We supply bench equipment to builders of small assembly cells and to electronics shops. Their operators now dot glue by hand on four parts at a time, so we need a benchtop four-head glue dispensing robot, complete with its dispensing controllers.

1. Four needles trace the same path at once on four parts that sit 50 to 55 mm apart. Needles vary by 0.5 mm either way, so each must be adjustable for height and fore and aft.
2. Travel is 400 x 400 x 100 mm. Parts are glued at heights from 10 to 90 mm above the table.
3. It carries 10 kg on the table and 3 kg on the head. It moves at 400 mm/s level and 200 mm/s upright, and repeats within 0.05 mm.
4. It takes 55 ml Luer-lock syringes with a 25.4 mm barrel. Shop air is available up to 0.7 MPa.
5. Our fixtures bolt down with M4 screws on a 20 mm grid. Lamps and guards fix to the frame with slot-6 nuts.
6. Everything, leads included, stands on 900 x 800 mm of bench and weighs at most 55 kg.
7. The robot runs on 220 V and 150 W through a standard C14 inlet.
8. At a stop or power cut the loaded head must stay up. Motion returns only after a deliberate reset.
9. Dripping glue must not fall on the guides.
10. Paths are taught with a hand-held unit. When stowed on the machine, it must not cost any travel.
11. The electrics must be reachable without tipping the robot over.
12. We expect to take 300 a year. The works cost should stay below 2,000 US dollars.

The designer's answer:

## What the loads ask of each axis

The structural masses are estimates.

- **Y:** 10 kg of payload and 1.4 kg of table make 11.4 kg.
- **X:** the Z unit with its carriage (3.5 kg), the head (2.4 kg) and 3 kg of payload make 8.9 kg.
- **Z:** the head and payload make 5.4 kg, which is 53 N at all times.

Glue adds almost no force. Quick starts and stops, an offset table load and a head that hangs well ahead of its guides set the sizes.

## Who moves: table, bridge or head

| Choice | Taken | Alternative | Why it loses |
|---|---|---|---|
| Y motion | Table moves under a fixed bridge | Bridge travels | About 20 kg moves instead of 11.4, so 63 N gives 3.2 m/s² instead of 5.5, and both sides need guiding |
| Four needles | One slide carries all four | Four upright slides | Three more braked motors put 3 kg on X and work against the cost aim |
| Drive | Toothed belt, 60 mm a turn | Screw, 10 mm lead | 400 mm/s needs 2,400 rpm, where a stepper is weak; the belt needs 400 |
| Dispensers | Standing on end | Flat and stacked | Total width rises from 776 to 894 mm of the 900 allowed |

The cost aim also favours one drive set for all axes: the same motor frame, 20-tooth pulley, idler and 15 mm belt section.

## Getting 400 mm from 480 mm rails

Each X and Y axis has two 12 mm miniature rails with two blocks each. The blocks sit 35.3 mm apart and span 70 mm. With 2 mm of overtravel they reach 35 + 202 = 237 mm from the middle, and the rail ends at 240.

The Y saddle is therefore only 72 mm long. One as long as the 150 mm table would lengthen the bed by 78 mm and take the depth from about 700 to 778 mm. The price is a short wheelbase. With 10 kg at a table corner, the worst block carries 25 + 104 + 79 = 208 N, which is small for a block rated in kilonewtons.

On X, the carriage enters the columns by 1 mm at each end. Each column has a pocket 9 mm deep that holds two 8 mm buffers.

## Force at the belt

The pitch radius is 9.55 mm. Half of the motor's 1.2 N m holding torque gives 0.6 / 0.00955 = 63 N.

| Axis | Moving mass | What 63 N gives, before friction |
|---|---|---|
| X | 8.9 kg | 7.1 m/s² |
| Y | 11.4 kg | 5.5 m/s² |
| Z, upward | 5.4 kg | 10 N beyond the weight, 1.9 m/s² |

Each belt run is set to 40 N. On X and Y, when the carriage starts away from the motor's end, the short run goes slack at little more than 40 N of drive force. The controller therefore limits acceleration to 4 m/s² on X and 3 m/s² on Y. That takes 36 and 34 N and leaves the rest for friction.

The idler slides 10 mm inward so that an endless belt passes over the wheel flanges. A jack screw then sets the tension.

The Z load puts 53 N x 9.55 mm = 0.51 N m on the pulley. A spring-applied brake of 1 N m on the motor holds nearly twice that. A balance spring would hold only one payload exactly.

## A light frame that carries its own ducts

The beam and two columns come to about 7.4 kg in aluminium. The same sections in steel would weigh 22 kg and take the total from 47.9 to about 62.5 kg, over the limit.

Extrusion gives the base sides their slot-6 grooves, the columns their cable ducts and the beds their rail ridges. On the beds, the rail seats, motor bore and rail holes are milled in one holding, so rails and motor stay true to each other. The Y bed sags 0.05 mm under 115 N at mid-span.

## Four needles on one bar

The sliders run on a 60 degree dovetail. At 55 mm pitch the row of sliders takes 3 x 55 + 24 = 189 mm, and the bar has 205 mm free. At 50 mm, the 33 mm barrel clamps still stand 17 mm apart.

Fine screws of 0.5 mm pitch set the first two sliders, and springs hold these against the screws. A second dovetail trims height by about 2 mm each way. Slots in the needle support give 0.8 mm fore and aft. A brass pad at the tip of each lock screw draws the dovetail on to its opposite flank.

Two timer dispensers each feed two syringes through a Y union. This halves the number of controllers and serves the cost aim.

## Drips, leads and the pendant

A cover lies over each slide, and the carriage reaches round it at both edges. Leads and air tubes for the Z unit climb the left column and follow one drag chain on the beam. The X leads climb the right column.

The Z unit passes 12 mm in front of the columns, and the pendant is 32 mm thick, so it can't hang there. It hangs on the right column's outer face. A 50 N push, 72 mm out, stresses the 35 x 4 mm hook to 3,600 / 93 = 39 MPa.

## Stop and power

A 24 V, 6.5 A supply feeds three stepper drivers. One contact of the stop drops a relay and the brake; the other turns off a MOSFET, which stays off until reset. Board sockets that carry 24 V take no other kind of lead, so a button's lead can't short the supply.

## Pieces, materials and processes

| Family | Material | Process at 300 a year | What it asks of the shape |
|---|---|---|---|
| Sides, decks, console, beds, columns, covers of X and Y, motor box | 6063-T6 | Extruded, then milled | Constant section, screw ports in the profile |
| Head bar | 6063-T6 | Extruded, dovetail milled | Stock on the seats |
| Cross members, cheeks, Y end plates, Z caps | 6061-T6 | Laser-cut plate, drilled | Flat blanks |
| Table, saddle, carriages, holders, belt clamps | 6061-T6 | Milled | Simple set-ups |
| Column caps, Z cover, chain track, supply carrier | 5052-H32 | Laser-cut sheet | Flat |
| Floor pan, rear panel | DC01 | Laser, deburr, powder coat | Masked earth points |
| Hook, chain hanger | S235 | Laser, one bend, zinc | Open angles |
| Idler pins, adjusters | 303 stainless | Turned | Round |

Motors, rails, belts, drivers, supply, chain, switches, syringes, pendant and dispensers are bought.

Raw laser edges would cut hands and leads. The floor pan and rear panel are therefore deburred all round before they are coated, except at the holes for clinched parts, which need a sharp edge.

## Building it, and getting back in

1. Build the Y slide on its bed, add its cover and end plates, and bolt it and the sides between the cross members.
2. Add the console and rear panel. The front member has 0.5 mm of room above and below in the console; without it, many would need easing. Screw the floor pan on from below with its electrics.
3. Dowel and bolt the columns. Each has a round hole for the front dowel and a slot for the rear one; with two round holes, some would need fitting. Lower the finished X axis between them.
4. Hang the Z body on its upper dowel. The lower dowel sits in a slot, so hole spacing can't jam it.
5. Thread leads and tubes, plug them in from above, and slide in the decks.
6. Mount the table, head, syringes and pendant.

For service, each deck slides out to the rear after two screws. That needs about half a metre free behind the robot.

## Check against the brief

| Target | Verdict |
|---|---|
| 50 to 55 mm part spacing | Met: 45 to 60 |
| Needle trim of 0.5 mm | Met: 0.8 fore and aft, about 2 in height |
| 400 x 400 x 100 mm | Met, with 2 mm beyond each end |
| Work at 10 to 90 mm | Met: tips run from 4 to 104 mm above the table |
| 10 kg and 3 kg at speed | To be tested; Z has the least force to spare |
| Repeat within 0.05 mm | To be tested; at 6,400 steps a turn, one step is 0.009 mm |
| Syringes and air | Size met: 25.6 mm clamp bore. The dispensers take 0.7 MPa; the pressure limit of the barrels and caps is to be checked |
| M4 grid, slot-6 nuts | Met: the grooves in the base sides have 6.2 mm mouths, and all 80 grid points are tapped; four hold set screws, which come out when needed. The table screws stand 20 mm off the table's middle, between two rows of the grid; at 30 mm they would take four points |
| 900 x 800 mm | Met for all that is drawn: 776 x about 700. Mains cords and air hoses aren't drawn; their plugs and bends must be laid out within the 100 mm of depth left |
| 55 kg | Estimated at 47.9; to be weighed |
| 220 V, 150 W, C14 | Voltage and inlet met. Power missed on paper: the rails' 5.4 + 0.5 A at 24 V make 142 W, about 160 W from the mains at 89% efficiency. Lower drive currents must bring this under 150 W, with the axis forces worked out again, and then be tested. The supply can give 156 W, and the dispensers add 12 W each on their own cords |
| Head stays up, reset needed | Holding met at a stop or power cut: 1 N m against 0.51. Missed if the Z belt breaks. Reset to be tested |
| Drips | Met for drips from above: the Y cover reaches 61 mm from the middle, the blocks under it 44.5; the side slots stay open |
| Stowed pendant | Met: full X travel; even at its buffers the Z unit stays 11 mm to the left of the pendant, and the head passes in front of it |
| Electrics from above | Met, with room behind; the motion board's right end and the drivers' inner nuts lie under the Y bed and are reached from the side. The power supply takes its screws from below, so it sits on a carrier plate that two nuts hold to the pan from above. Plate and supply lift out together |
| 2,000 dollars | Not costed; belts, shared drives, extrusions and two dispensers serve it, but the works cost at 300 a year must be added up before release |

Main weak spot:

- The brake can't hold the head if the Z belt breaks. The Z carriage must get a second hold that doesn't pass through the belt, such as a spring-applied clamp on one of its rails. Still to be worked out are a clamp that fits a 12 mm rail and holds about 105 N, as the brake does, its room in the Z unit, and how it is released together with the brake.

The model that follows doesn't have this second hold yet. I won't release the robot without it.

design.py (build123d, millimetres) builds the pieces and their assembly, and ends with product, the parts list, where each made piece names the folder of its shop programs. Its other words: bodies: what moves as one, the first standing still; joins: how the copies of a body hold; joints: a tree, each at 0 in the pose drawn; stops: copies that meet at the end of a range; loops: pins that close a linkage; couples: gears, screws, belts and cables; springs: their two ends; cables: drawn only; order: each copy with the way it comes from, and how far; show: about six seconds of the product at work; comes_out: pulls right out; beside: lies by the product; carries: the load of its use; yearly: how many are made in a year; spec: the ratings, loads, sizes and flows of such a product; drives: what moves each axis; tools: tool points with their payload. Part 1 of 4:

FILE: design.py
"""Benchtop four-head glue dispensing robot: 400 x 400 x 100 mm, three belt-driven slides, four air-driven syringes."""
import math
from collections import defaultdict, namedtuple
from functools import cache

from build123d import *


# ---------------------------------------------------------------- base
# x = 0 is the middle, y = 0 the front end of the sides, z = 0 the bench.
BASE_W, SIDE_L, DECK_Z, FOOT_H = 460, 500, 138, 25
SIDE_W, SIDE_WALL = 26, 10
SIDE_VOID = (11, 55)  # the side's hollow, wide and high
SIDE_SLOTS_Z, TOP_SLOT_IN = (45, 122), 15
SLOT_MOUTH, SLOT_LIP, SLOT_W, SLOT_DEEP = 6.2, 1.8, 11, 5.8  # T-slot for slot 6 nuts
SIDE_PORTS_Z = (45, 119)
FLANGE_W, FLANGE_T, LEDGE_W, LEDGE_T = 52, 8, 6, 4  # they carry the pan and the deck
DECK_T, DECK_GAP = 6, 0.2
DECK_RIB, DECK_RIB_PITCH, DECK_PORT_Z = (10, 8), 50, 129.5
DECK_LIP_T, DECK_LIP_Z, DECK_LIP_SCREW = 3, 113, (25, 118)  # with the two screws in its lip out, a deck slides out to the rear and opens the base
FRONT_T, REAR_T, CHEEK_T, CONSOLE_WALL = 10, 15, 5, 3
FRONT_GAP = 0.5  # above and below the front member, in the console
FRONT_WINDOW, FRONT_NOTCH = ((25, 195), (64, 108)), (44, 53)  # for the console's switches and their wires
WINDOW_R, REAR_WINDOW_W = 6, 360
CONSOLE = [(0, DECK_Z), (-18, DECK_Z), (-56, 98), (-56, 65), (-41, 56), (-41, FOOT_H), (0, FOOT_H)]  # its outside, y and z
CONSOLE_L = BASE_W - 2 * CHEEK_T
CONSOLE_PORTS, PORT_BOSS = ((-16, 130.5), (-49, 95)), 10
CHEEK_SCREWS_Z = (58, 108)
BUTTONS_X, STOP_X, PANEL_HOLE = (46, 86, 176), 131, 22.3
ROCKER_AT, ROCKER_CUT = (121, 41), (28.5, 22)
DSUB_AT, DSUB_CUT, DSUB_PITCH = (-119, 39), (19.5, 11), 25  # D-sub, shell size E
DSUB_RECESS, DSUB_PANEL, DSUB_POST = (35, 13), 1.5, 4.8  # wall and jack post make the 6.3 between mated flanges of IEC 60807-3
CUT_R = 1.5  # corners of the console's cut-outs
PAN_T, PAN_W = 2, 439
PAN_SCREW_X, PAN_SCREWS_Y, FEET_Y = 190, (130, 250, 370), (45, 455)
VENT, VENT_PITCH, PAN_VENTS = (4, 40), 9, ((-110, 42, 14), (120, 75, 12))  # x, y and count of each row
PANEL_T, PANEL_W, PANEL_Z = 2, 400, (28, 112)  # rear panel
PANEL_SCREWS = [(x, z) for x in (-190, 190) for z in (45, 95)]
FAN_AT, FAN_S, FAN_T, FAN_PITCH = (-120, 70), 60, 25, 50
INLET_AT, INLET_CUT = (130, 70), (27.5, 32)  # IEC 60320 C14
TRIGGERS_X, TRIGGER_Z, TRIGGER_HOLE = (-68, -44), 70, 12.2  # GX12 sockets
PAN_Z = FOOT_H + PAN_T

# ---------------------------------------------------------------- electrics on the pan
SUPPLY_AT, SUPPLY, SUPPLY_HOLES = (115, 240), (97, 159, 30), (77, 117)
CARRIER, CARRIER_PITCH, SUPPLY_HEAD_D = (90, 186), 174, 8  # the supply's carrier, its two studs, and the pan's holes for the heads of the supply's screws
FILTER_AT, FILTER, FILTER_PITCH = (115, 385), (45, 50, 28), 57
DRIVER_X, DRIVERS_Y, DRIVER, DRIVER_PITCH = -112, (215, 315, 415), (118, 75.5, 34), 112
BOARD_AT, BOARD, BOARD_T, BOARD_HOLES, STANDOFF_H = (-95, 112), (160, 90), 1.6, (150, 80), 10
BOARD_PLUGS = {"X step": (-62, 38), "Z step": (-46, 38), "Y step": (-30, 38), "fan": (-16, 38), "Z home": (12, 38), "trigger 1": (24, 38), "trigger 2": (35, 38), "Y home": (47, 38),
               "X home": (60, 38), "pendant": (-50, -38), "purge": (-26, -38), "start": (-14, -38), "brake": (12, -38), "reset": (30, -38), "stop": (47, -38)}  # JST sockets, from the board's middle
BOARD_TERMINALS_X, BOARD_TERMINALS = 74, {"supply": -30, "X": -4, "Z": 10, "Y": 24}  # two-way screw terminals, 5 mm pitch
EARTH_AT, BOND_AT, FRONT_BOND_AT = (160, 440), (169, 370), (12, 42)  # on the pan: the studs of the incoming earth, of the frame and console, and of the front member
PANEL_EARTH_AT, CONSOLE_EARTH_AT, SIDE_EARTH_AT = (95, 85), (68, -24), (465, 50)  # x and z, x and y, y and z
FRONT_EARTH_Z, REAR_EARTH_AT = 62, (192, 70)  # on the cross members
MAINS_LANES_X, MAINS_SADDLES_Y, WIRE_SADDLE = (53, 171), (110, 280), (13, 20, 25)  # the mains wires run in saddles, to the rocker and back

# ---------------------------------------------------------------- columns and beam
COLUMN_Y, COLUMN_D, COLUMN_W, COLUMN_TOP, CAP_T = 392, 105, 25, 486, 3
COLUMN_VOID = ((5, 16), (412, 472))  # cable duct
COLUMN_GROOVES_Y, COLUMN_GROOVE, COLUMN_LINE_Y = (408, 476), 4, 491
COLUMN_SCREWS_Y, COLUMN_SCREWS_Z = (401, 483), (63, 104)
DUCT_AT, DUCT_D = (443, 83.5), 22  # from the base into each column
AIR_EXIT = (460, 205)
GROMMET_HOLE, GROMMET_BORE, GROMMET_D, GROMMET_T = 16, 12, 21, 2
COLUMN_WALL, REBATE_Y, REBATE_R = 7, 406, 6  # what stands beside and in front of the beam's end
POCKET_Y, POCKET_R, X_BUFFER, X_BUFFER_S = 397, 3, (8, 8, 6), 30  # the X carriage ends its travel in this pocket, on two buffers: across, long, and the stud
CAP_SCREWS_Y = (401, 490)
BEAM_Z, BEAM_H, BEAM_FLANGE = 438, 96, 5
BEAM_L = BASE_W + 2 * (COLUMN_W - COLUMN_WALL)
BEAM_REAR, BEAM_LIPS = -57, (23, 31)  # levels of the rear edge, and of the lower and upper front edges
BEAM_PORT_S, BEAM_PORT_LEVELS = 40, (-11, 13)
BEAM_LIP, BACK_T, BACK_SCREWS_X = 8, 1.5, (-210, -70, 70, 210)  # rear cover
BEAM_DUCT, BEAM_DUCT_D = (237, 465), 19  # over each column's duct
X_COVER_L, X_COVER_H, X_COVER_D, X_COVER_WALL = 504, 78, 9, 3
X_COVER_BEVEL, X_COVER_RIBS, X_COVER_RIB_PITCH = (4, 8), 5, 5
X_COVER_SCREW = (247, 15)

# ---------------------------------------------------------------- the three slides
# Each has a frame of its own: x along the travel from its middle, y across, z the level above the motor's face.
Rail = namedtuple("Rail", "w h waist pitch height gap block_w block_l steel_l holes deep screw")
RAIL_12 = Rail(12, 8, 10, 25, 13, 3, 27, 34.7, 21.7, (15, 20), 3.5, 10)  # miniature profile rail 12
Slide = namedtuple("Slide", "name frame rail rail_l gauge block_pitch motor idler clamp sensor lead reach at base body aside")
BED_T, CARRIAGE_LEVEL, CARRIAGE_T = 8, 32, 8
RIDGE_IN, SHOULDER_H = 20, 1.5  # rail seats
X_AT, Y_AT, Z_AT = -3, -63, 13  # where the slides stand
Z_BACK_Y, Z_MIDDLE = 380, 427
OVERTRAVEL = 2  # from each end of the rated travel to the buffers; the home sensor trips at one of these ends
# Y homes to the rear, Z upward and X to the left.
Y_SLIDE = Slide("Y", Plane((0, SIDE_L / 2, 108), (0, 1, 0), (0, 0, 1)), RAIL_12, 480, 31, 35.3, 214, -230, -8, 239.5, 178, 200, Y_AT, "frame", "table", (100, 100))
X_SLIDE = Slide("X", Plane((0, 438, BEAM_Z), (1, 0, 0), (0, -1, 0)), RAIL_12, 480, 28, 35.3, 218, -226, -4, -244.5, -165, 200, X_AT, "frame", "carriage", (80, 80))
Z_SLIDE = Slide("Z", Plane((X_AT, Z_BACK_Y, Z_MIDDLE), (0, 0, 1), (0, -1, 0)), RAIL_12, 210, 28, 67.3, 107, -97, -8, 132.5, 142, 50, Z_AT, "carriage", "head", (-51, -36))
MOTOR_S, MOTOR_L, MOTOR_PITCH, MOTOR_PILOT, MOTOR_FLANGE = 56.4, 56, 47.14, 38.1, 5  # NEMA 23
BRAKE_D, BRAKE_L, BRAKE_OUTLET = 48, 32, (16, 12)  # on the Z motor; its springs hold 1 N m, twice the 0.51 that the head and 3 kg put on the pulley
SHAFT_D, SHAFT_L, SHAFT_FLAT = 8, 21, 0.5
BELT_PITCH, BELT_W, BELT_LEVEL, TEETH = 3, 15, 18, 20  # HTD 3M
BELT_BACK, BELT_LAND, BELT_TOOTH, BELT_SQUEEZE = 0.8, 0.38, 1.1, 0.1  # from the pitch line, and what the jaw presses in
PITCH_R = TEETH * BELT_PITCH / (2 * math.pi)
WHEEL_LEVELS, WHEEL_FLANGE_D, WHEEL_FLANGE_T = (9, 27), 22, 1  # pulley and idler
HUB_D, HUB_LEVEL, HUB_SCREW_LEVEL = 16, 2.5, 5.75
BEARING = (5, 11, 5)  # 685
PIN_SEAT_D, PIN_BODY_D, PIN_STEP_D, PIN_TOP = 6, 9, 6.8, 29.5  # idler pin
CLIP_GROOVE, CLIP_T = 3.2, 0.6  # DIN 6799
BRACKET_ENDS, BRACKET_W, BRACKET_T, BRACKET_SCREW = (-8, 20), 40, 8, (13, 13)  # idler bracket
SLACK, TAKE_UP = 10, 1.5  # the idler slides inward, so that the belt passes over both flanges, and outward
JACK, JACK_SCREW_S = (10, 32), 11  # block of the jack screw, which sets the belt to 40 N in each run
CLAMP_L, CLAMP_IN, CLAMP_LEVEL = 15, -6, 9.5  # belt clamp
CLAMP_SCREWS, CLAMP_SCREW_S, JAW_SCREW_LEVEL, JAW_T, JAW_HEEL = (-4.5, 4.5), -2.5, 28.8, 2.4, 26
SENSOR_S, SENSOR_SCREWS_S = -13, (-1.5, 7.5)
FLAG_T, FLAG_FOOT, FLAG_LEVELS, FLAG_SCREWS, FLAG_SCREW_S = 1, (5, 25), (14, 26), (10, 20), -5
SENSOR_LEAD_S, SENSOR_LEAD_LEVEL, LEAD_HOLE_S, LEAD_HOLE_D = 16, 18, 13, 12  # the hole passes the lead's plug
STOPPER_D, STOPPER_H, BUFFER_D, BUFFER_T = 10, 22, 12, 6  # each meets a carriage, 3 or more before anything meets a block

# ---------------------------------------------------------------- Y axis and table
Y_W, Y_TOP, Y_END_T = 122, 162, 6
Y_BED_L = SIDE_L - 2 * Y_END_T
Y_WALL, Y_PORT = 12, (55, 10)
Y_COVER_H, Y_COVER_WALL, Y_COVER_PORT, Y_BUFFER_AT = 12, 2.5, (56, 157), (46, 147)
SADDLE_L = Y_BED_L - 2 * (BUFFER_T + Y_SLIDE.reach + OVERTRAVEL)
LEG_L, LEG_W, LEG_Z, LEG_X, LEG_SCREW = 106, 10, 143, 68, 20  # the screws stand between two rows of the table's grid
TABLE, TABLE_T, TABLE_TOP, TABLE_R, GRID, GRID_COUNT = (200, 150), 10, 182, 4, 20, (10, 8)
TABLE_PLUGS = (30, 70)  # four holes of the grid are stopped by set screws

# ---------------------------------------------------------------- X carriage and Z unit
X_CARRIAGE_W, X_CARRIAGE_CORNER, WING_W, WING_S, WING_T, WING_SCREW = 58, (6, 9), 50, 46.5, 10, 14.5
Z_W, Z_D, Z_WALL, Z_ENDS, Z_CAP_T = 94, 56, 2.5, (-123, 149), 8
Z_PORT = (40, 10)
DOWEL_SEAT, DOWEL_SLOT_W, DOWEL_SLOT_RUN = 5, 4.05, 1  # the Z body hangs on its upper dowel; the lower one sets it plumb, in an upright slot
Z_COVER_W, Z_COVER_T, Z_COVER_SCREW = 71, 2, 15
BOX_W, BOX_D, BOX_H, BOX_WALL, BOX_BOSS, BOX_LINE, BOX_FLOOR_T = 80, 60, 83, 2.5, 9, -17, 3
BOX_ENTRY = (19, 565)  # for the sensor's lead, x and z
KEY_HOLE_D = 7  # through the Z body to the screws of the X belt's clamp
Z_CARRIAGE = (108, 87)
SPACER, SPACER_S, SPACER_SCREW = (90, 7, 25), 40, 34
CHAIN_Y, CHAIN_W, CHAIN_H, CHAIN_PITCH, CHAIN_WALL = 467, 36, 18, 28, 3
TRACK_X, TRACK_W, TRACK_SCREWS_X, TRACK_TOP = (-216, 229.5), 40, (0, 215), COLUMN_TOP + CAP_T  # the chain lies on this strip, level with the right column's cap
CHAIN_ENDS = ((-174, TRACK_TOP + CHAIN_H / 2), (-13, 583))
CHAIN_LINKS = [0] * 13 + [23, 70, 125, 167, 171, 173, 174, 174, 175, 177, 178]  # the heading of each link
CHAIN_LYING, CHAIN_BEND = 8, 60  # links that never leave the beam, and how far a link bends
CHAIN_FOOT_L, CHAIN_HEAD_L, CHAIN_SCREW = 38, 54, 11
CHAIN_WINDOW_X, CHAIN_WINDOW_D = -192, 25  # where the cables go down into the beam
HANGER_X, HANGER_Z, HANGER_T, HANGER_SCREWS_Z = (-62, -32), 547, 2, (552, 560)
UNION_AT, UNION = (-53, 552), (17, 10, 26)  # Y unions behind the chain hanger

# ---------------------------------------------------------------- head
PLATE, PLATE_T, PLATE_Z = (113, 190), 8, 300
PLATE_Y = Z_BACK_Y - CARRIAGE_LEVEL - CARRIAGE_T - SPACER[2] - PLATE_T
BAR_L, BAR_H, BAR_T, BAR_Z, BAR_SCREWS_X = 212, 64, 8, 334, (-45, -15, 15, 45)
BAR_TONGUE, BAR_STOP_IN = (2, 16, 24), 4  # locating tongue, and the screw that keeps the last holder on the bar
# A slider runs on the bar, and an upright on its slider, in a milled dovetail. A screw and a brass pad on one flank draw it on to the other flank and the seat.
DOVETAIL_DEEP, DOVETAIL_ANGLE, DOVETAIL_PLAY, DOVETAIL_RELIEF, DOVETAIL_LAND = 5, 60, 0.05, 0.3, 0.3
BAR_NECK, UPRIGHT_NECK, LOCK_IN, PAD_D, PAD_L = 36, 7, 2.7, 2.4, 2.4
END_T, END_D, END_SCREWS_Z = 8, 24, (-10, 6)
PITCH_ADJUSTERS_Y, PITCH_ADJUSTERS_Z = -19, (12, -6)
PUSH_ROD_D, PUSH_ROD_L = 5, 55  # from the lower adjuster through the first slider to the second
RETURN_Z, RETURN_ROD_L, RETURN_ROD_IN, RETURN_BORE = 3, 100, 4.5, (6, 20)  # a rod in the bar's end carries a spring for each of those two sliders
SPRING_D, SPRING_WIRE, SPRING_COILS, SPRING_FREE, SPRING_L = 5.4, 0.6, 20, 46, 32  # 5 to 13 N over the adjusters' travel
NEEDLES_X, NEEDLE_PITCH, NEEDLE_Y = -96, 54, 247
SLIDER_W, SLIDER_D, SLIDER_STEP = 24, 34, (22, 16)
UPRIGHT_W, UPRIGHT_T, UPRIGHT_H, UPRIGHT_SCREW, UPRIGHT_LOCK_Z = 22, 11, 75, (7.5, 18), 27  # its lock screw is in the left flank
SUPPORT_T, SUPPORT_R, NOSE_Z = 7, 9, 281
NEEDLE_HUB_D, VEE_PLAY, VEE_R, SUPPORT_TRIM = 6, 0.4, 1.5, 0.8  # a set screw holds the hub in a V; slots trim the support fore and aft
BARREL_CLAMP_W, BARREL_CLAMP_Y, BARREL_CLAMP_T, ADJUSTER_Y = 33, (-18, 36), 10, 30
ADJUSTER_THREAD, ADJUSTER_SLEEVE, ADJUSTER_THIMBLE = (5, 20), (7.5, 30), (10, 41)  # diameter, and end from the tip; M5 x 0.5
BARREL_D, BARREL_BORE, BARREL_L, EARS, EARS_T, EARS_TURN = 25.4, 22.5, 169, (44, 27), 3, -80  # 55 ml syringe with Luer lock
NEEDLE_L, PISTON_Z, AIR_D, SYRINGE_TUBE_D = 32, 10.5, 4, 5
UPRIGHT_Y = PLATE_Y - SLIDER_D - NEEDLE_Y  # the upright's back, from the needle

# ---------------------------------------------------------------- pendant and dispensers
PENDANT_AT = (327, 400, 140)  # it hangs beside the right column, not in front of it, clear of the Z unit and the head over all their travel
PENDANT_LEAN, PENDANT_T = 12, 32
PENDANT_OUTLINE = [(0, 0), (44, 3), (44, 106), (67, 126), (62, 196), (0, 201)]  # its right half
HOOK_T, HOOK_W, HOOK_FOOT, HOOK_R, HOOK_TOP, HOOK_SCREWS_Y = 4, 35, 55, 2, 95, (20, 45)  # an angle on the column's outer face
CLIP_W, CLIP_DEEP, CLIP_FLARE, HOOK_EAR = 30, 14, 3, 8  # the clip on the pendant's back hangs between two ears
DISPENSERS_X, DISPENSER_Y, DISPENSER = (-354, -293), 309, (53, 147, 235)

UP, DOWN, LEFT, RIGHT, FRONT, REAR = (0, 0, 1), (0, 0, -1), (-1, 0, 0), (1, 0, 0), (0, -1, 0), (0, 1, 0)
BOTH, CUT = (-1, 1), Mode.SUBTRACT

# ================================================================ features
COARSE = {3: 0.5, 4: 0.7, 5: 0.8, 6: 1}
CLEARANCE = {3: 3.4, 4: 4.5, 5: 5.5, 6: 6.6}
COUNTERBORE = {3: 6, 4: 8, 5: 9.5, 6: 11}
LEAD_IN = 0.4
Holes = namedtuple("Holes", "at along d depth through thread pitch thread_depth head head_depth sink fit", defaults=(True, 0, 0, 0, 0, 0, 0, False))


def plain(d, at, along, depth):
    return Holes(at, along, d, depth)


def clear(size, at, along, depth):
    return Holes(at, along, CLEARANCE[size], depth)


def counterbored(size, at, along, depth, head_depth):
    return Holes(at, along, CLEARANCE[size], depth, head=COUNTERBORE[size], head_depth=head_depth)


def countersunk(size, at, along, depth):
    return Holes(at, along, CLEARANCE[size], depth, sink=math.ceil(22.4 * size - 0.01) / 10)


def reamed(d, at, along, depth, through=True):
    """With a lead-in for the pin."""
    return Holes(at, along, d, depth, through, sink=d + 2 * LEAD_IN, fit=True)


def clinch_seats(d, at, along, depth):
    """A clinch part needs its hole's edge sharp."""
    return Holes(at, along, d, depth, fit=True)


def tapped(size, at, along, depth, through=False, pitch=None):
    """A blind one is drilled three pitches deeper than its thread."""
    pitch = pitch or COARSE[size]
    return Holes(at, along, size - pitch, depth if through else depth + 3 * pitch, through, size, pitch, depth)


def block(x, y, z, mode=Mode.ADD):
    """A box between three pairs of limits."""
    with Locations((sum(x) / 2, sum(y) / 2, sum(z) / 2)):
        Box(abs(x[1] - x[0]), abs(y[1] - y[0]), abs(z[1] - z[0]), mode=mode)


def rods(d, at, along, length, mode=Mode.ADD):
    """Cylinders that start at the given points."""
    with Locations(*[Plane(p, z_dir=along).location for p in at]):
        Cylinder(d / 2, length, align=(Align.CENTER, Align.CENTER, Align.MIN), mode=mode)


def drill(table):
    for h in table:
        rods(h.d, h.at, h.along, h.depth, CUT)
        if h.thread:
            rods(h.thread, h.at, h.along, h.thread_depth, CUT)
        if h.head:
            rods(h.head, h.at, h.along, h.head_depth, CUT)
        if h.sink:
            with Locations(*[Plane(p, z_dir=h.along).location for p in h.at]):
                Cone(h.sink / 2, 0, h.sink / 2, align=(Align.CENTER, Align.CENTER, Align.MIN), mode=CUT)


def patch(x, y, mode=Mode.ADD, r=0):
    """A rectangle between two pairs of limits, in a sketch."""
    with Locations((sum(x) / 2, sum(y) / 2)):
        size = abs(x[1] - x[0]), abs(y[1] - y[0])
        RectangleRounded(*size, r, mode=mode) if r else Rectangle(*size, mode=mode)


def outline(points, mode=Mode.ADD):
    """A polygon in a sketch, whichever way round its points run."""
    area = sum(a[0] * b[1] - a[1] * b[0] for a, b in zip(points, points[1:] + points[:1]))
    Polygon(*(points if area > 0 else points[::-1]), align=None, mode=mode)


def spin(profile, mode=Mode.ADD):
    """Revolves a profile of (diameter, z) about z."""
    with BuildSketch(Plane.XZ) as half:
        outline([(d / 2, z) for d, z in profile])
    revolve(half.sketch, Axis.Z, mode=mode)


def beside(path, t):
    """The open polyline that runs t to the left of the given one."""
    left = [Vector(a[1] - b[1], b[0] - a[0]).normalized() for a, b in zip(path, path[1:])]
    steps = [(a + b) / (1 + a.dot(b)) * t for a, b in zip(left[:1] + left, left + left[-1:])]
    return [(p[0] + s.X, p[1] + s.Y) for p, s in zip(path, steps)]


def folded(plane, path, t):
    """The section of a strip that lies to the left of a path, bent at an inner radius of its thickness."""
    other = beside(path, t)
    with BuildSketch(plane) as strip:
        outline(path + other[::-1])
        for k in range(1, len(path) - 1):
            turns_left = (Vector(path[k]) - Vector(path[k - 1])).cross(Vector(path[k + 1]) - Vector(path[k])).Z > 0
            for corner, outer in ((path[k], turns_left), (other[k], not turns_left)):
                fillet(strip.vertices().sort_by_distance(corner)[0], 2 * t if outer else t)
    return strip.sketch


def span(size, middle=0):
    return middle - size / 2, middle + size / 2


def corners(pitch, z=0, middle=(0, 0)):
    return [(middle[0] + i * pitch[0] / 2, middle[1] + j * pitch[1] / 2, z) for i in BOTH for j in BOTH]


def row(count, pitch, middle=0):
    return [middle + (k - (count - 1) / 2) * pitch for k in range(count)]


# ================================================================ base
SIDE_PORTS = [(i * (BASE_W / 2 - TOP_SLOT_IN), z) for i in BOTH for z in SIDE_PORTS_Z]
DECK_X = (Y_W + BASE_W) / 4 - SIDE_W / 2
DECK_W = (BASE_W - Y_W) / 2 - SIDE_W - 2 * DECK_GAP
DECK_PORTS = [(i * DECK_X + j * DECK_RIB_PITCH, DECK_PORT_Z) for i in BOTH for j in BOTH]
Y_BED_Z = Y_SLIDE.frame.origin.Z
BED_PORTS = [(i * Y_PORT[0], Y_BED_Z + Y_PORT[1]) for i in BOTH]
COLUMN_SCREWS = [(y, z) for y in COLUMN_SCREWS_Y for z in COLUMN_SCREWS_Z]
COLUMN_DOWELS = [(y, DUCT_AT[1]) for y in COLUMN_SCREWS_Y]
DOWEL_IN = 6  # how deep a dowel is pressed
COLUMN_DOWEL_DEEP, COLUMN_SLOT_W = 11, 6.02  # a column has a round hole for its front dowel and a level slot for the rear one


def side_section(hand):
    """hand: 1 on the right, -1 on the left; x = 0 is the outer face."""
    def inward(a, b):
        return -hand * a, -hand * b

    with BuildSketch(Plane.XZ) as section:
        patch(inward(0, SIDE_W), (FOOT_H, DECK_Z))
        patch(inward(0, FLANGE_W), (PAN_Z, PAN_Z + FLANGE_T))
        patch(inward(SIDE_W, SIDE_W + LEDGE_W), (DECK_Z - DECK_T - LEDGE_T, DECK_Z - DECK_T))
        patch(inward(SIDE_WALL, SIDE_W), (FOOT_H, PAN_Z), CUT)  # the pan lies in this rebate
        patch(inward(SIDE_WALL, SIDE_WALL + SIDE_VOID[0]), span(SIDE_VOID[1], DUCT_AT[1]), CUT)
        for z in SIDE_SLOTS_Z:
            patch(inward(0, SLOT_LIP), span(SLOT_MOUTH, z), CUT)
            patch(inward(SLOT_LIP, SLOT_DEEP), span(SLOT_W, z), CUT)
        patch(inward(*span(SLOT_MOUTH, TOP_SLOT_IN)), (DECK_Z - SLOT_LIP, DECK_Z), CUT)
        patch(inward(*span(SLOT_W, TOP_SLOT_IN)), (DECK_Z - SLOT_DEEP, DECK_Z - SLOT_LIP), CUT)
    return section.sketch


def side_holes(hand):
    inward, under = (-hand, 0, 0), hand * (PAN_SCREW_X - BASE_W / 2)
    return [tapped(5, [(-hand * TOP_SLOT_IN, 0, z) for z in SIDE_PORTS_Z], REAR, 17),
            tapped(5, [(-hand * TOP_SLOT_IN, SIDE_L, z) for z in SIDE_PORTS_Z], FRONT, 17),
            tapped(6, [(0, y, z) for y, z in COLUMN_SCREWS], inward, SIDE_WALL, True),
            reamed(6, [(0, y, z) for y, z in COLUMN_DOWELS], inward, DOWEL_IN + 0.5, False),
            plain(DUCT_D, [(0, *DUCT_AT)], inward, SIDE_W),
            tapped(4, [(under, y, PAN_Z) for y in PAN_SCREWS_Y], UP, FLANGE_T, True),
            tapped(6, [(under, y, PAN_Z) for y in FEET_Y], UP, FLANGE_T, True),
            tapped(4, [(-hand * SIDE_W, *SIDE_EARTH_AT)], (hand, 0, 0), 9)]


def make_right_side():
    with BuildPart() as side:
        extrude(side_section(1), SIDE_L, REAR)
        drill(side_holes(1))
    return side.part


def make_left_side():
    with BuildPart() as side:
        add(mirror(make_right_side(), Plane.YZ, mode=Mode.PRIVATE))
    return side.part


def deck_section():
    with BuildSketch(Plane.XZ) as section:
        patch(span(DECK_W), (DECK_Z - DECK_T, DECK_Z))
        for x in row(3, DECK_RIB_PITCH):
            patch(span(DECK_RIB[0], x), (DECK_Z - DECK_T - DECK_RIB[1], DECK_Z))
    return section.sketch


DECK_SCREWS, DECK_DOWELS = [[(i * DECK_RIB_PITCH, y, DECK_PORT_Z) for i in BOTH] for y in (SIDE_L, 0)]
DECK_HOLES = [tapped(4, DECK_SCREWS, FRONT, 13), reamed(4, DECK_DOWELS, REAR, DOWEL_IN + 0.5, False)]
DECK_LOW, DECK_END_BACK = DECK_Z - DECK_T - DECK_RIB[1], REAR_T + DECK_LIP_T
DECK_END_HOLES = [clear(4, [(x, DECK_END_BACK, z) for x, _, z in DECK_SCREWS], FRONT, DECK_END_BACK),
                  clear(4, [(i * DECK_LIP_SCREW[0], DECK_END_BACK, DECK_LIP_SCREW[1]) for i in BOTH], FRONT, DECK_LIP_T)]


def make_deck():
    with BuildPart() as deck:
        extrude(deck_section(), SIDE_L, REAR)
        drill(DECK_HOLES)
    return deck.part


def make_deck_end():
    with BuildPart() as end:
        block(span(DECK_W), (0, DECK_END_BACK), (DECK_LOW, DECK_Z))
        block(span(DECK_W), (REAR_T, DECK_END_BACK), (DECK_LIP_Z, DECK_LOW))
        drill(DECK_END_HOLES)
    return end.part


def member_screws(y, along, t):
    return countersunk(5, [(x, y, z) for x, z in SIDE_PORTS + BED_PORTS], along, t)


FRONT_MEMBER_HOLES = [member_screws(-FRONT_T, REAR, FRONT_T), plain(4.2, [(x, 0, z) for x, z in DECK_PORTS], FRONT, FRONT_T),
                      tapped(4, [(FRONT_BOND_AT[0], 0, FRONT_EARTH_Z)], FRONT, FRONT_T, True),
                      *[tapped(3, [(i * CONSOLE_L / 2, -FRONT_T / 2, z) for z in CHEEK_SCREWS_Z], (-i, 0, 0), 9) for i in BOTH]]
REAR_MEMBER_HOLES = [member_screws(REAR_T, FRONT, REAR_T), tapped(4, [(x, REAR_T, z) for x, z in PANEL_SCREWS], FRONT, 8),
                     tapped(4, [(i * DECK_X + x, REAR_T, z) for i in BOTH for x, _, z in DECK_END_HOLES[1].at], FRONT, 10),
                     tapped(4, [(i * REAR_EARTH_AT[0], 0, REAR_EARTH_AT[1]) for i in BOTH], REAR, 9)]


def front_member_blank():
    with BuildSketch(Plane.XZ) as blank:
        patch(span(CONSOLE_L), (FOOT_H + CONSOLE_WALL + FRONT_GAP, DECK_Z - CONSOLE_WALL - FRONT_GAP))
        patch(*FRONT_WINDOW, CUT, WINDOW_R)
        for x, _ in (DSUB_AT, ROCKER_AT):
            patch(span(FRONT_NOTCH[0], x), (0, FRONT_NOTCH[1]), CUT, WINDOW_R)
    return blank.sketch


def make_front_member():
    with BuildPart() as member:
        extrude(front_member_blank(), FRONT_T, FRONT)
        drill(FRONT_MEMBER_HOLES)
    return member.part


def rear_member_blank():
    with BuildSketch(Plane.XZ) as blank:
        patch(span(BASE_W), (FOOT_H, DECK_Z))
        patch(span(REAR_WINDOW_W), span(FAN_S + 2, FAN_AT[1]), CUT, WINDOW_R)
        for i in BOTH:  # the decks slide through these notches
            patch(span(DECK_W + 2 * DECK_GAP, i * DECK_X), (DECK_LOW - DECK_GAP, DECK_Z), CUT)
    return blank.sketch


def make_rear_member():
    with BuildPart() as member:
        extrude(rear_member_blank(), REAR_T, REAR)
        drill(REAR_MEMBER_HOLES)
    return member.part


SLOPE_MIDDLE = [(a + b) / 2 for a, b in zip(CONSOLE[1], CONSOLE[2])]
SLOPE = Plane((0, *SLOPE_MIDDLE), RIGHT, (0, CONSOLE[2][1] - CONSOLE[1][1], CONSOLE[1][0] - CONSOLE[2][0]))
LOWER_FACE = Plane((0, CONSOLE[4][0], 0), RIGHT, FRONT)
DSUB_SCREWS = [(DSUB_AT[0] + i * DSUB_PITCH / 2, DSUB_AT[1]) for i in BOTH]
CONSOLE_HOLES = [plain(PANEL_HOLE, [(x, *SLOPE_MIDDLE) for x in (*BUTTONS_X, STOP_X)], tuple(-SLOPE.z_dir), CONSOLE_WALL),
                 plain(3.2, [(x, CONSOLE[4][0], z) for x, z in DSUB_SCREWS], REAR, CONSOLE_WALL),
                 *[tapped(3, [(i * CONSOLE_L / 2, y, z) for y, z in CONSOLE_PORTS], (-i, 0, 0), 9) for i in BOTH],
                 clinch_seats(4, [(*CONSOLE_EARTH_AT, FOOT_H)], UP, CONSOLE_WALL)]


def console_section():
    with BuildSketch(Plane.YZ) as section:
        outline(CONSOLE + beside(CONSOLE, CONSOLE_WALL)[::-1])
        for y, z in CONSOLE_PORTS:
            patch(span(PORT_BOSS, y), span(PORT_BOSS, z))
        outline(CONSOLE, Mode.INTERSECT)
    return section.sketch


def console_cutouts():
    with BuildSketch(LOWER_FACE) as cutouts:
        for at, size in ((ROCKER_AT, ROCKER_CUT), (DSUB_AT, DSUB_CUT)):
            with Locations(at):
                RectangleRounded(*size, CUT_R)
    return cutouts.sketch


def console_recess():
    with BuildSketch(LOWER_FACE) as recess, Locations(DSUB_AT):
        RectangleRounded(*DSUB_RECESS, 4.5)
    return recess.sketch


def make_console():
    with BuildPart() as console:
        extrude(console_section(), CONSOLE_L / 2, both=True)
        extrude(console_cutouts(), CONSOLE_WALL, REAR, mode=CUT)
        extrude(console_recess(), CONSOLE_WALL - DSUB_PANEL, REAR, mode=CUT)
        drill(CONSOLE_HOLES)
    return console.part


CHEEK_SCREWS = [*CONSOLE_PORTS, *[(-FRONT_T / 2, z) for z in CHEEK_SCREWS_Z]]


def cheek_blank():
    with BuildSketch(Plane.YZ) as blank:
        outline(CONSOLE)
    return blank.sketch


def cheek_holes(hand):
    return [countersunk(3, [(hand * CHEEK_T, y, z) for y, z in CHEEK_SCREWS], (-hand, 0, 0), CHEEK_T)]


def make_right_cheek():
    with BuildPart() as cheek:
        extrude(cheek_blank(), CHEEK_T, RIGHT)
        drill(cheek_holes(1))
    return cheek.part


def make_left_cheek():
    with BuildPart() as cheek:
        add(mirror(make_right_cheek(), Plane.YZ, mode=Mode.PRIVATE))
    return cheek.part


PAN_SCREWS = [(i * PAN_SCREW_X, y) for i in BOTH for y in PAN_SCREWS_Y]
FEET = [(i * PAN_SCREW_X, y) for i in BOTH for y in FEET_Y]
SUPPLY_SCREWS = [p[:2] for p in corners(SUPPLY_HOLES, 0, SUPPLY_AT)]
CARRIER_STUDS = [(SUPPLY_AT[0], y) for y in span(CARRIER_PITCH, SUPPLY_AT[1])]
BOARD_SCREWS = [(x, y) for x in row(3, BOARD_HOLES[0] / 2) for y in span(BOARD_HOLES[1])]
STANDOFFS = [(BOARD_AT[0] + x, BOARD_AT[1] + y) for x, y in BOARD_SCREWS]
EAR_STUDS = [(DRIVER_X + i * DRIVER_PITCH / 2, y) for y in DRIVERS_Y for i in BOTH] + [(FILTER_AT[0] + i * FILTER_PITCH / 2, FILTER_AT[1]) for i in BOTH] + CARRIER_STUDS
PAN_HOLES = [clinch_seats(4.2, [(x, y, PAN_T) for x, y in STANDOFFS], DOWN, PAN_T), clinch_seats(4, [(x, y, PAN_T) for x, y in (*EAR_STUDS, EARTH_AT, BOND_AT, FRONT_BOND_AT)], DOWN, PAN_T)]


def floor_pan_blank():
    with BuildSketch() as blank:
        patch(span(PAN_W), (0.5, SIDE_L - 0.5), r=3)
        for d, at in ((CLEARANCE[4], PAN_SCREWS), (CLEARANCE[6], FEET), (SUPPLY_HEAD_D, SUPPLY_SCREWS)):
            with Locations(*at):
                Circle(d / 2, mode=CUT)
        with Locations(*[(x, y) for middle, y, count in PAN_VENTS for x in row(count, VENT_PITCH, middle)]):
            SlotOverall(VENT[1], VENT[0], 90, mode=CUT)
    return blank.sketch


def make_floor_pan():
    with BuildPart() as pan:
        extrude(floor_pan_blank(), PAN_T, UP)
        drill(PAN_HOLES)
    return pan.part


def supply_carrier_blank():
    with BuildSketch() as blank:
        patch(span(CARRIER[0], SUPPLY_AT[0]), span(CARRIER[1], SUPPLY_AT[1]), r=3)
        for size, at in ((3, SUPPLY_SCREWS), (4, CARRIER_STUDS)):
            with Locations(*at):
                Circle(CLEARANCE[size] / 2, mode=CUT)
    return blank.sketch


def make_supply_carrier():
    """As thick as the ears of the filter and the drivers, which sit on the same studs."""
    with BuildPart() as carrier:
        extrude(supply_carrier_blank(), EAR_T, UP)
    return carrier.part


FAN_SCREWS = [p[:2] for p in corners((FAN_PITCH, FAN_PITCH), 0, FAN_AT)]
PANEL_HOLES = [clinch_seats(4, [(PANEL_EARTH_AT[0], 0, PANEL_EARTH_AT[1])], REAR, PANEL_T)]  # for the earth stud


def rear_panel_blank():
    with BuildSketch(Plane.XZ) as blank:
        patch(span(PANEL_W), PANEL_Z, r=3)
        with Locations(*PANEL_SCREWS, *FAN_SCREWS):
            Circle(CLEARANCE[4] / 2, mode=CUT)
        with Locations(*[(x, TRIGGER_Z) for x in TRIGGERS_X]):
            Circle(TRIGGER_HOLE / 2, mode=CUT)
        with Locations(INLET_AT):
            RectangleRounded(*INLET_CUT, 2, mode=CUT)
        for x in row(8, VENT[0] + 2.5):  # the fan's guard
            with Locations((FAN_AT[0] + x, FAN_AT[1])):
                SlotOverall(round(2 * math.sqrt((FAN_S / 2 - 2) ** 2 - x ** 2)), VENT[0], 90, mode=CUT)
    return blank.sketch


def make_rear_panel():
    with BuildPart() as panel:
        extrude(rear_panel_blank(), PANEL_T, REAR)
        drill(PANEL_HOLES)
    return panel.part


def make_motion_board():
    with BuildPart() as board:
        block(span(BOARD[0]), span(BOARD[1]), (0, BOARD_T))
        rods(3.2, [(x, y, 0) for x, y in BOARD_SCREWS], UP, BOARD_T, CUT)
    return board.part


# ================================================================ what the three slides share
def seat_level(slide):
    return CARRIAGE_LEVEL - slide.rail.height


def rail_holes(slide):
    return row(int((slide.rail_l - 12) // slide.rail.pitch) + 1, slide.rail.pitch)


def stopper_spots(slide):
    """They meet the Z carriage; X and Y end on buffers in the columns and the end plates."""
    reach = slide.reach + OVERTRAVEL + (Z_CARRIAGE[0] + STOPPER_D) / 2
    return corners((2 * reach, 2 * slide.gauge), seat_level(slide)) if slide is Z_SLIDE else []


def block_screws(slide, level):
    return [p for middle in corners((slide.block_pitch, 2 * slide.gauge)) for p in corners(slide.rail.holes, level, middle)]


def motor_screws(slide, level):
    return corners((MOTOR_PITCH, MOTOR_PITCH), level, (slide.motor, 0))


JACK_AT = BRACKET_ENDS[1] + SLACK + JACK[0] / 2
BRACKET_SCREWS, JACK_SCREWS = [[(a, i * s) for i in BOTH] for a, s in (BRACKET_SCREW, (JACK_AT, JACK_SCREW_S))]  # from the idler's axis


def rail_ridges(slide, outer, stock):
    """In a bed's section: two seats with a shoulder each. stock is what the extrusion carries for milling."""
    for i in BOTH:
        patch((i * RIDGE_IN, i * outer), (0, seat_level(slide) + stock))
        patch((i * (slide.gauge + slide.rail.w / 2 - stock), i * outer), (0, seat_level(slide) + SHOULDER_H))


def bed_holes(slide):
    seats = [(a, i * slide.gauge, seat_level(slide)) for a in rail_holes(slide) for i in BOTH]
    stoppers = [tapped(4, spots, DOWN, 9)] if (spots := stopper_spots(slide)) else []
    return [tapped(3, seats, DOWN, 9), *stoppers,
            tapped(3, [(slide.sensor, s, BED_T) for s in SENSOR_SCREWS_S], DOWN, BED_T, True),
            tapped(4, [(slide.idler + a, s, BED_T) for a, s in BRACKET_SCREWS + JACK_SCREWS], DOWN, BED_T, True),
            plain(LEAD_HOLE_D, [(slide.lead, LEAD_HOLE_S, BED_T)], DOWN, BED_T),
            tapped(4, motor_screws(slide, 0), UP, 8.5)]


def bed_openings(slide):
    """The motor's pilot bore, and the slot in which the idler's pin moves."""
    with BuildSketch() as openings:
        with Locations((slide.motor, 0)):
            Circle(MOTOR_PILOT / 2 + 0.05)
        with Locations((slide.idler + (SLACK - TAKE_UP) / 2, 0)):
            SlotCenterToCenter(SLACK + TAKE_UP, PIN_BODY_D + 1)
    return openings.sketch


def carriage_holes(slide):
    top = CARRIAGE_LEVEL + CARRIAGE_T
    return [counterbored(3, block_screws(slide, top) + [(slide.clamp + a, CLAMP_SCREW_S, top) for a in CLAMP_SCREWS], DOWN, CARRIAGE_T, 3),
            tapped(3, [(a, FLAG_SCREW_S, top) for a in FLAG_SCREWS], DOWN, CARRIAGE_T, True)]


IDLER_BRACKET_HOLES = [reamed(PIN_SEAT_D, [(0, 0, 0)], DOWN, BRACKET_T)]


def idler_bracket_blank():
    with BuildSketch() as blank:
        patch(BRACKET_ENDS, span(BRACKET_W), r=3)
        with Locations(*[(a - (SLACK - TAKE_UP) / 2, s) for a, s in BRACKET_SCREWS]):
            SlotCenterToCenter(SLACK + TAKE_UP, CLEARANCE[4], mode=CUT)
    return blank.sketch


def make_idler_bracket():
    with BuildPart() as bracket:
        extrude(idler_bracket_blank(), BRACKET_T, DOWN)
        drill(IDLER_BRACKET_HOLES)
    return bracket.part


JACK_BLOCK_HOLES = [clear(4, [(a, s, -BRACKET_T) for a, s in JACK_SCREWS], UP, BRACKET_T), tapped(4, [(JACK_AT + JACK[0] / 2, 0, -BRACKET_T / 2)], LEFT, JACK[0], True)]


def make_jack_block():
    with BuildPart() as jack:
        block(span(JACK[0], JACK_AT), span(JACK[1]), (-BRACKET_T, 0))
        drill(JACK_BLOCK_HOLES)
    return jack.part


CLIP_LEVEL = WHEEL_LEVELS[1] + 0.05
PIN_PRESS_D, PIN_JOURNAL_D = PIN_SEAT_D + 0.025, BEARING[0] - 0.01  # s6 in the reamed seat, g6 in the bearings
IDLER_PIN = [(PIN_PRESS_D - 1, -BRACKET_T), (PIN_PRESS_D, 0.5 - BRACKET_T), (PIN_PRESS_D, 0), (PIN_BODY_D, 0), (PIN_BODY_D, BED_T), (PIN_STEP_D, BED_T),
             (PIN_STEP_D, WHEEL_LEVELS[0]), (PIN_JOURNAL_D, WHEEL_LEVELS[0]), (PIN_JOURNAL_D, PIN_TOP - 0.5), (PIN_JOURNAL_D - 1, PIN_TOP)]


def make_idler_pin():
    with BuildPart() as pin:
        spin([(0, -BRACKET_T), *IDLER_PIN, (0, PIN_TOP)])
        spin([(d, z) for d, z in ((CLIP_GROOVE, CLIP_LEVEL), (PIN_BODY_D, CLIP_LEVEL), (PIN_BODY_D, CLIP_LEVEL + CLIP_T + 0.05), (CLIP_GROOVE, CLIP_LEVEL + CLIP_T + 0.05))], CUT)
    return pin.part


CLAMP_FACE, JAW_FACE = round(PITCH_R - BELT_LAND, 2), round(PITCH_R + BELT_BACK - BELT_SQUEEZE, 2)
GROOVE_D, GROOVE_DEEP = 2, 1.2  # one for each belt tooth
GROOVES, GROOVE_END = row(CLAMP_L // BELT_PITCH, BELT_PITCH), BELT_LEVEL + BELT_W / 2
BELT_CLAMP_HOLES = [tapped(3, [(a, CLAMP_FACE, JAW_SCREW_LEVEL) for a in (-3, 3)], FRONT, 6),
                    tapped(3, [(a, CLAMP_SCREW_S, CARRIAGE_LEVEL) for a in CLAMP_SCREWS], DOWN, 8.5)]
BELT_JAW_HOLES = [clear(3, [(p[0], JAW_FACE + JAW_T, p[2]) for p in BELT_CLAMP_HOLES[0].at], FRONT, JAW_FACE + JAW_T - CLAMP_FACE)]


def make_belt_clamp():
    with BuildPart() as clamp:
        block(span(CLAMP_L), (CLAMP_IN, CLAMP_FACE), (CLAMP_LEVEL, CARRIAGE_LEVEL))
        with BuildSketch(Plane.XY.offset(CLAMP_LEVEL)):
            with Locations(*[(a, CLAMP_FACE) for a in GROOVES]):
                SlotOverall(2 * GROOVE_DEEP, GROOVE_D, 90)
        extrude(amount=GROOVE_END - CLAMP_LEVEL, mode=CUT)
        run_outs = [(a, CLAMP_FACE - GROOVE_DEEP + GROOVE_D / 2, GROOVE_END) for a in GROOVES]
        rods(GROOVE_D, run_outs, REAR, GROOVE_D, CUT)
        with Locations(*run_outs):
            Sphere(GROOVE_D / 2, mode=CUT)
        drill(BELT_CLAMP_HOLES)
    return clamp.part


def make_belt_jaw():
    with BuildPart() as jaw:
        block(span(CLAMP_L), (JAW_FACE, JAW_FACE + JAW_T), (CLAMP_LEVEL, CARRIAGE_LEVEL))
        block(span(CLAMP_L), (CLAMP_FACE, JAW_FACE), (JAW_HEEL, CARRIAGE_LEVEL))  # the heel limits the squeeze on the belt
        drill(BELT_JAW_HOLES)
    return jaw.part


FLAG_PATH = [(0, CARRIAGE_LEVEL), (SENSOR_S - FLAG_T / 2, CARRIAGE_LEVEL), (SENSOR_S - FLAG_T / 2, FLAG_LEVELS[0])]
FLAG_HOLES = [clear(3, [(a, FLAG_SCREW_S, CARRIAGE_LEVEL) for a in FLAG_SCREWS], DOWN, FLAG_T)]


def flag_blade(slide):
    """From the flag's foot to its tip, which breaks the sensor's beam at the end of the rated travel."""
    return (FLAG_FOOT[1], slide.sensor - slide.reach) if slide.sensor > 0 else (FLAG_FOOT[0], slide.sensor + slide.reach)


def home_flag(slide):
    with BuildPart() as flag:
        extrude(folded(Plane.YZ.offset(FLAG_FOOT[0]), FLAG_PATH, FLAG_T), FLAG_FOOT[1] - FLAG_FOOT[0], RIGHT)
        block(flag_blade(slide), span(FLAG_T, SENSOR_S), FLAG_LEVELS)
        drill(FLAG_HOLES)
    return flag.part


def make_home_flag():
    return home_flag(Y_SLIDE)


def make_left_home_flag():
    return home_flag(X_SLIDE)


def make_long_home_flag():
    return home_flag(Z_SLIDE)

# ================================================================ Y axis and table
def y_bed_section(stock=0):
    top = DECK_Z - DECK_T - Y_BED_Z
    with BuildSketch(Plane.YZ) as section:
        patch(span(Y_W), (0, BED_T))
        rail_ridges(Y_SLIDE, Y_W / 2, stock)
        for i in BOTH:
            patch((i * (Y_W / 2 - Y_WALL), i * Y_W / 2), (0, top))
            patch((i * Y_W / 2, i * (Y_W / 2 + LEDGE_W)), (top - LEDGE_T, top))
    return section.sketch


Y_BED_HOLES = bed_holes(Y_SLIDE) + [tapped(5, [(i * Y_BED_L / 2, j * Y_PORT[0], Y_PORT[1]) for j in BOTH], (-i, 0, 0), 16) for i in BOTH]


def make_y_bed():
    with BuildPart() as bed:
        extrude(y_bed_section(), Y_BED_L / 2, both=True)
        extrude(bed_openings(Y_SLIDE), BED_T, UP, mode=CUT)
        drill(Y_BED_HOLES)
    return bed.part


Y_COVER_SCREWS = [(i * Y_COVER_PORT[0], Y_COVER_PORT[1]) for i in BOTH]
Y_BUFFERS = [(i * Y_BUFFER_AT[0], Y_BUFFER_AT[1]) for i in BOTH]
Y_END_HOLES = [clear(5, [(x, 0, z) for x, z in BED_PORTS], REAR, Y_END_T), clear(4, [(x, 0, z) for x, z in Y_BUFFERS], REAR, Y_END_T),
               countersunk(3, [(x, 0, z) for x, z in Y_COVER_SCREWS], REAR, Y_END_T)]


def y_end_plate_blank():
    with BuildSketch(Plane.XZ) as blank:
        patch(span(Y_W), (Y_BED_Z, Y_TOP), r=1)
    return blank.sketch


def make_y_end_plate():
    with BuildPart() as plate:
        extrude(y_end_plate_blank(), Y_END_T, REAR)
        drill(Y_END_HOLES)
    return plate.part


def y_cover_section():
    boss = 2 * (Y_TOP - Y_COVER_PORT[1])
    with BuildSketch(Plane.XZ) as section:
        patch(span(Y_W), (Y_TOP - Y_COVER_WALL, Y_TOP))
        for i in BOTH:
            patch((i * (Y_W / 2 - Y_COVER_WALL), i * Y_W / 2), (Y_TOP - Y_COVER_H, Y_TOP))
            patch((i * (Y_COVER_PORT[0] - 3.5), i * Y_W / 2), (Y_TOP - boss, Y_TOP))
        chamfer(section.vertices().group_by(Axis.Y)[-1], 0.5)
    return section.sketch


Y_COVER_HOLES = [tapped(3, [(x, i * Y_BED_L / 2, z) for x, z in Y_COVER_SCREWS], (0, -i, 0), 8) for i in BOTH]


def make_y_cover():
    with BuildPart() as cover:
        extrude(y_cover_section(), Y_BED_L / 2, both=True)
        drill(Y_COVER_HOLES)
    return cover.part


SADDLE_TOP = CARRIAGE_LEVEL + CARRIAGE_T
SADDLE_HOLES = carriage_holes(Y_SLIDE) + [tapped(5, corners((2 * LEG_SCREW, 2 * LEG_X), SADDLE_TOP), DOWN, CARRIAGE_T, True)]


def make_saddle():
    with BuildPart() as saddle:
        block(span(SADDLE_L), span(2 * LEG_X + LEG_W), (CARRIAGE_LEVEL, SADDLE_TOP))
        drill(SADDLE_HOLES)
    return saddle.part


LEG_TOP, LEG_SEAT, LEG_NOTCH = TABLE_TOP - TABLE_T, Y_BED_Z + SADDLE_TOP, SADDLE_L + 0.2
TABLE_LEG_HOLES = [clear(5, [(0, i * LEG_SCREW, LEG_TOP) for i in BOTH], DOWN, LEG_TOP - LEG_SEAT)]


def make_table_leg():
    with BuildPart() as leg:
        block(span(LEG_W), span(LEG_L), (LEG_Z, LEG_TOP))
        block(span(LEG_W), span(LEG_NOTCH), (LEG_Z, LEG_SEAT), CUT)  # it straddles the saddle
        drill(TABLE_LEG_HOLES)
    return leg.part


TABLE_SCREWS = corners((2 * LEG_X, 2 * LEG_SCREW))
TABLE_GRID = [(x, y, 0) for y in row(GRID_COUNT[1], GRID) for x in row(GRID_COUNT[0], GRID) if min(math.dist((x, y, 0), p) for p in TABLE_SCREWS) > GRID / 2]
TABLE_HOLES = [tapped(4, TABLE_GRID, DOWN, TABLE_T, True), counterbored(5, TABLE_SCREWS, DOWN, TABLE_T, 6)]


def table_blank():
    with BuildSketch() as blank:
        RectangleRounded(*TABLE, TABLE_R)
    return blank.sketch


def make_table():
    with BuildPart() as table:
        extrude(table_blank(), TABLE_T, DOWN)
        drill(TABLE_HOLES)
    return table.part


# ================================================================ bridge
BEAM_Y = X_SLIDE.frame.origin.Y
BEAM_PORTS = [(i * BEAM_PORT_S, level) for i in BOTH for level in BEAM_PORT_LEVELS]
BEAM_SCREWS = [(BEAM_Y - level, BEAM_Z + s) for s, level in BEAM_PORTS]
CAP_SCREW_X = COLUMN_W - COLUMN_WALL / 2
POCKET_DEEP = X_SLIDE.reach + OVERTRAVEL + X_CARRIAGE_W / 2 + X_BUFFER[1] - BASE_W / 2


def x_buffers(hand):
    return [(hand * POCKET_DEEP, BEAM_Y - CARRIAGE_LEVEL - CARRIAGE_T / 2, BEAM_Z + i * X_BUFFER_S) for i in BOTH]


def column_section(hand):
    """x = 0 is the inner face."""
    def outward(a, b):
        return hand * a, hand * b

    with BuildSketch(Plane.XY.offset(FOOT_H)) as section:
        patch(outward(0, COLUMN_W), (COLUMN_Y, COLUMN_Y + COLUMN_D))
        patch(outward(*COLUMN_VOID[0]), COLUMN_VOID[1], CUT)
        for y in COLUMN_GROOVES_Y:
            patch(outward(0, COLUMN_GROOVE), span(COLUMN_GROOVE, y), CUT)
        patch(outward(COLUMN_W - 1, COLUMN_W), span(2, COLUMN_LINE_Y), CUT)
    return section.sketch


def column_holes(hand):
    outer, inward = hand * COLUMN_W, (-hand, 0, 0)
    shared = [counterbored(6, [(outer, y, z) for y, z in COLUMN_SCREWS], inward, COLUMN_W, 9),
              countersunk(5, [(outer, y, z) for y, z in BEAM_SCREWS], inward, COLUMN_WALL),
              reamed(6, [(0, y, z) for y, z in COLUMN_DOWELS[:1]], (hand, 0, 0), COLUMN_DOWEL_DEEP, False),
              plain(DUCT_D, [(0, *DUCT_AT)], (hand, 0, 0), COLUMN_VOID[0][0]),
              tapped(3, x_buffers(hand), (hand, 0, 0), X_BUFFER[2] + 1),
              tapped(3, [(hand * CAP_SCREW_X, y, COLUMN_TOP) for y in CAP_SCREWS_Y], DOWN, 7),
              tapped(4, [(hand * (X_COVER_SCREW[0] - BASE_W / 2), COLUMN_Y, BEAM_Z + i * X_COVER_SCREW[1]) for i in BOTH], REAR, 9)]
    wall = COLUMN_W - COLUMN_VOID[0][1]
    if hand > 0:
        return shared + [tapped(4, [(outer, p.Y, p.Z) for p in HOOK_SCREWS], inward, wall, True)]
    return shared + [Holes([(outer, *AIR_EXIT)], inward, GROMMET_HOLE, wall, head=GROMMET_D + 1, head_depth=wall - GROMMET_T)]


def column(hand):
    with BuildPart() as post:
        extrude(column_section(hand), COLUMN_TOP - FOOT_H, UP)
        with BuildSketch(Plane.YZ):  # the beam's end lies in this rebate
            patch((REBATE_Y, COLUMN_Y + COLUMN_D + 20), (BEAM_Z - BEAM_H / 2, COLUMN_TOP + 20), r=REBATE_R)
        extrude(amount=hand * (COLUMN_W - COLUMN_WALL), mode=CUT)
        with BuildSketch(Plane.YZ):
            patch((POCKET_Y, COLUMN_Y + COLUMN_D + 20), (BEAM_Z - BEAM_H / 2, COLUMN_TOP + 20), r=POCKET_R)
        extrude(amount=hand * POCKET_DEEP, mode=CUT)
        with BuildSketch(Plane.YZ):  # the rear dowel's slot
            with Locations(COLUMN_DOWELS[1]):
                SlotCenterToCenter(DOWEL_SLOT_RUN, COLUMN_SLOT_W)
        extrude(amount=hand * COLUMN_DOWEL_DEEP, mode=CUT)
        drill(column_holes(hand))
    return post.part


def make_right_column():
    return column(1)


def make_left_column():
    return column(-1)


def column_cap_blank():
    with BuildSketch() as blank:
        patch((0, COLUMN_W), span(COLUMN_D), r=1)
    return blank.sketch


COLUMN_CAP_HOLES = [clear(3, [(CAP_SCREW_X, y - COLUMN_Y - COLUMN_D / 2, CAP_T) for y in CAP_SCREWS_Y], DOWN, CAP_T)]


def make_column_cap():
    with BuildPart() as cap:
        extrude(column_cap_blank(), CAP_T, UP)
        drill(COLUMN_CAP_HOLES)
    return cap.part


def beam_section(stock=0):
    half = BEAM_H / 2
    with BuildSketch(Plane.YZ) as section:
        patch(span(BEAM_H), (0, BED_T))
        rail_ridges(X_SLIDE, half, stock)
        for i, lip in zip(BOTH, BEAM_LIPS):
            patch((i * (half - BEAM_FLANGE), i * half), (BEAM_REAR, lip))
            patch((i * (half - BEAM_LIP), i * half), (BEAM_REAR, BEAM_REAR + BEAM_LIP))
            patch((i * (BEAM_PORT_S - 6), i * half), (BEAM_PORT_LEVELS[0] - 6, 0))
        chamfer(section.vertices().group_by(Axis.Y)[-1].sort_by(Axis.X)[-1], 2)
    return section.sketch


CHAIN_FOOT_SCREWS = [(CHAIN_ENDS[0][0] - CHAIN_FOOT_L + 5, CHAIN_Y + i * CHAIN_SCREW) for i in BOTH]
TRACK_SCREWS, CHAIN_WINDOW = [(x, CHAIN_Y) for x in TRACK_SCREWS_X], (CHAIN_WINDOW_X, CHAIN_Y + 1)
BACK_SCREWS = [(x, i * (BEAM_H - BEAM_LIP) / 2) for x in BACK_SCREWS_X for i in BOTH]
BEAM_HOLES = bed_holes(X_SLIDE) + [tapped(3, [(x, s, BEAM_REAR) for x, s in BACK_SCREWS], UP, 6),
                                   tapped(3, [(x, BEAM_H / 2, BEAM_Y - y) for x, y in CHAIN_FOOT_SCREWS + TRACK_SCREWS], FRONT, BEAM_FLANGE, True),
                                   plain(CHAIN_WINDOW_D, [(CHAIN_WINDOW_X, BEAM_H / 2, BEAM_Y - CHAIN_WINDOW[1])], FRONT, BEAM_FLANGE),
                                   plain(BEAM_DUCT_D, [(i * BEAM_DUCT[0], -BEAM_H / 2, BEAM_Y - BEAM_DUCT[1]) for i in BOTH], REAR, BEAM_FLANGE),
                                   *[tapped(5, [(i * BEAM_L / 2, s, level) for s, level in BEAM_PORTS], (-i, 0, 0), 15) for i in BOTH]]


def make_beam():
    with BuildPart() as beam:
        extrude(beam_section(), BEAM_L / 2, both=True)
        extrude(bed_openings(X_SLIDE), BED_T, UP, mode=CUT)
        drill(BEAM_HOLES)
    return beam.part


CHAIN_TRACK_HOLES = [countersunk(3, [(x, y, CAP_T) for x, y in TRACK_SCREWS], DOWN, CAP_T)]
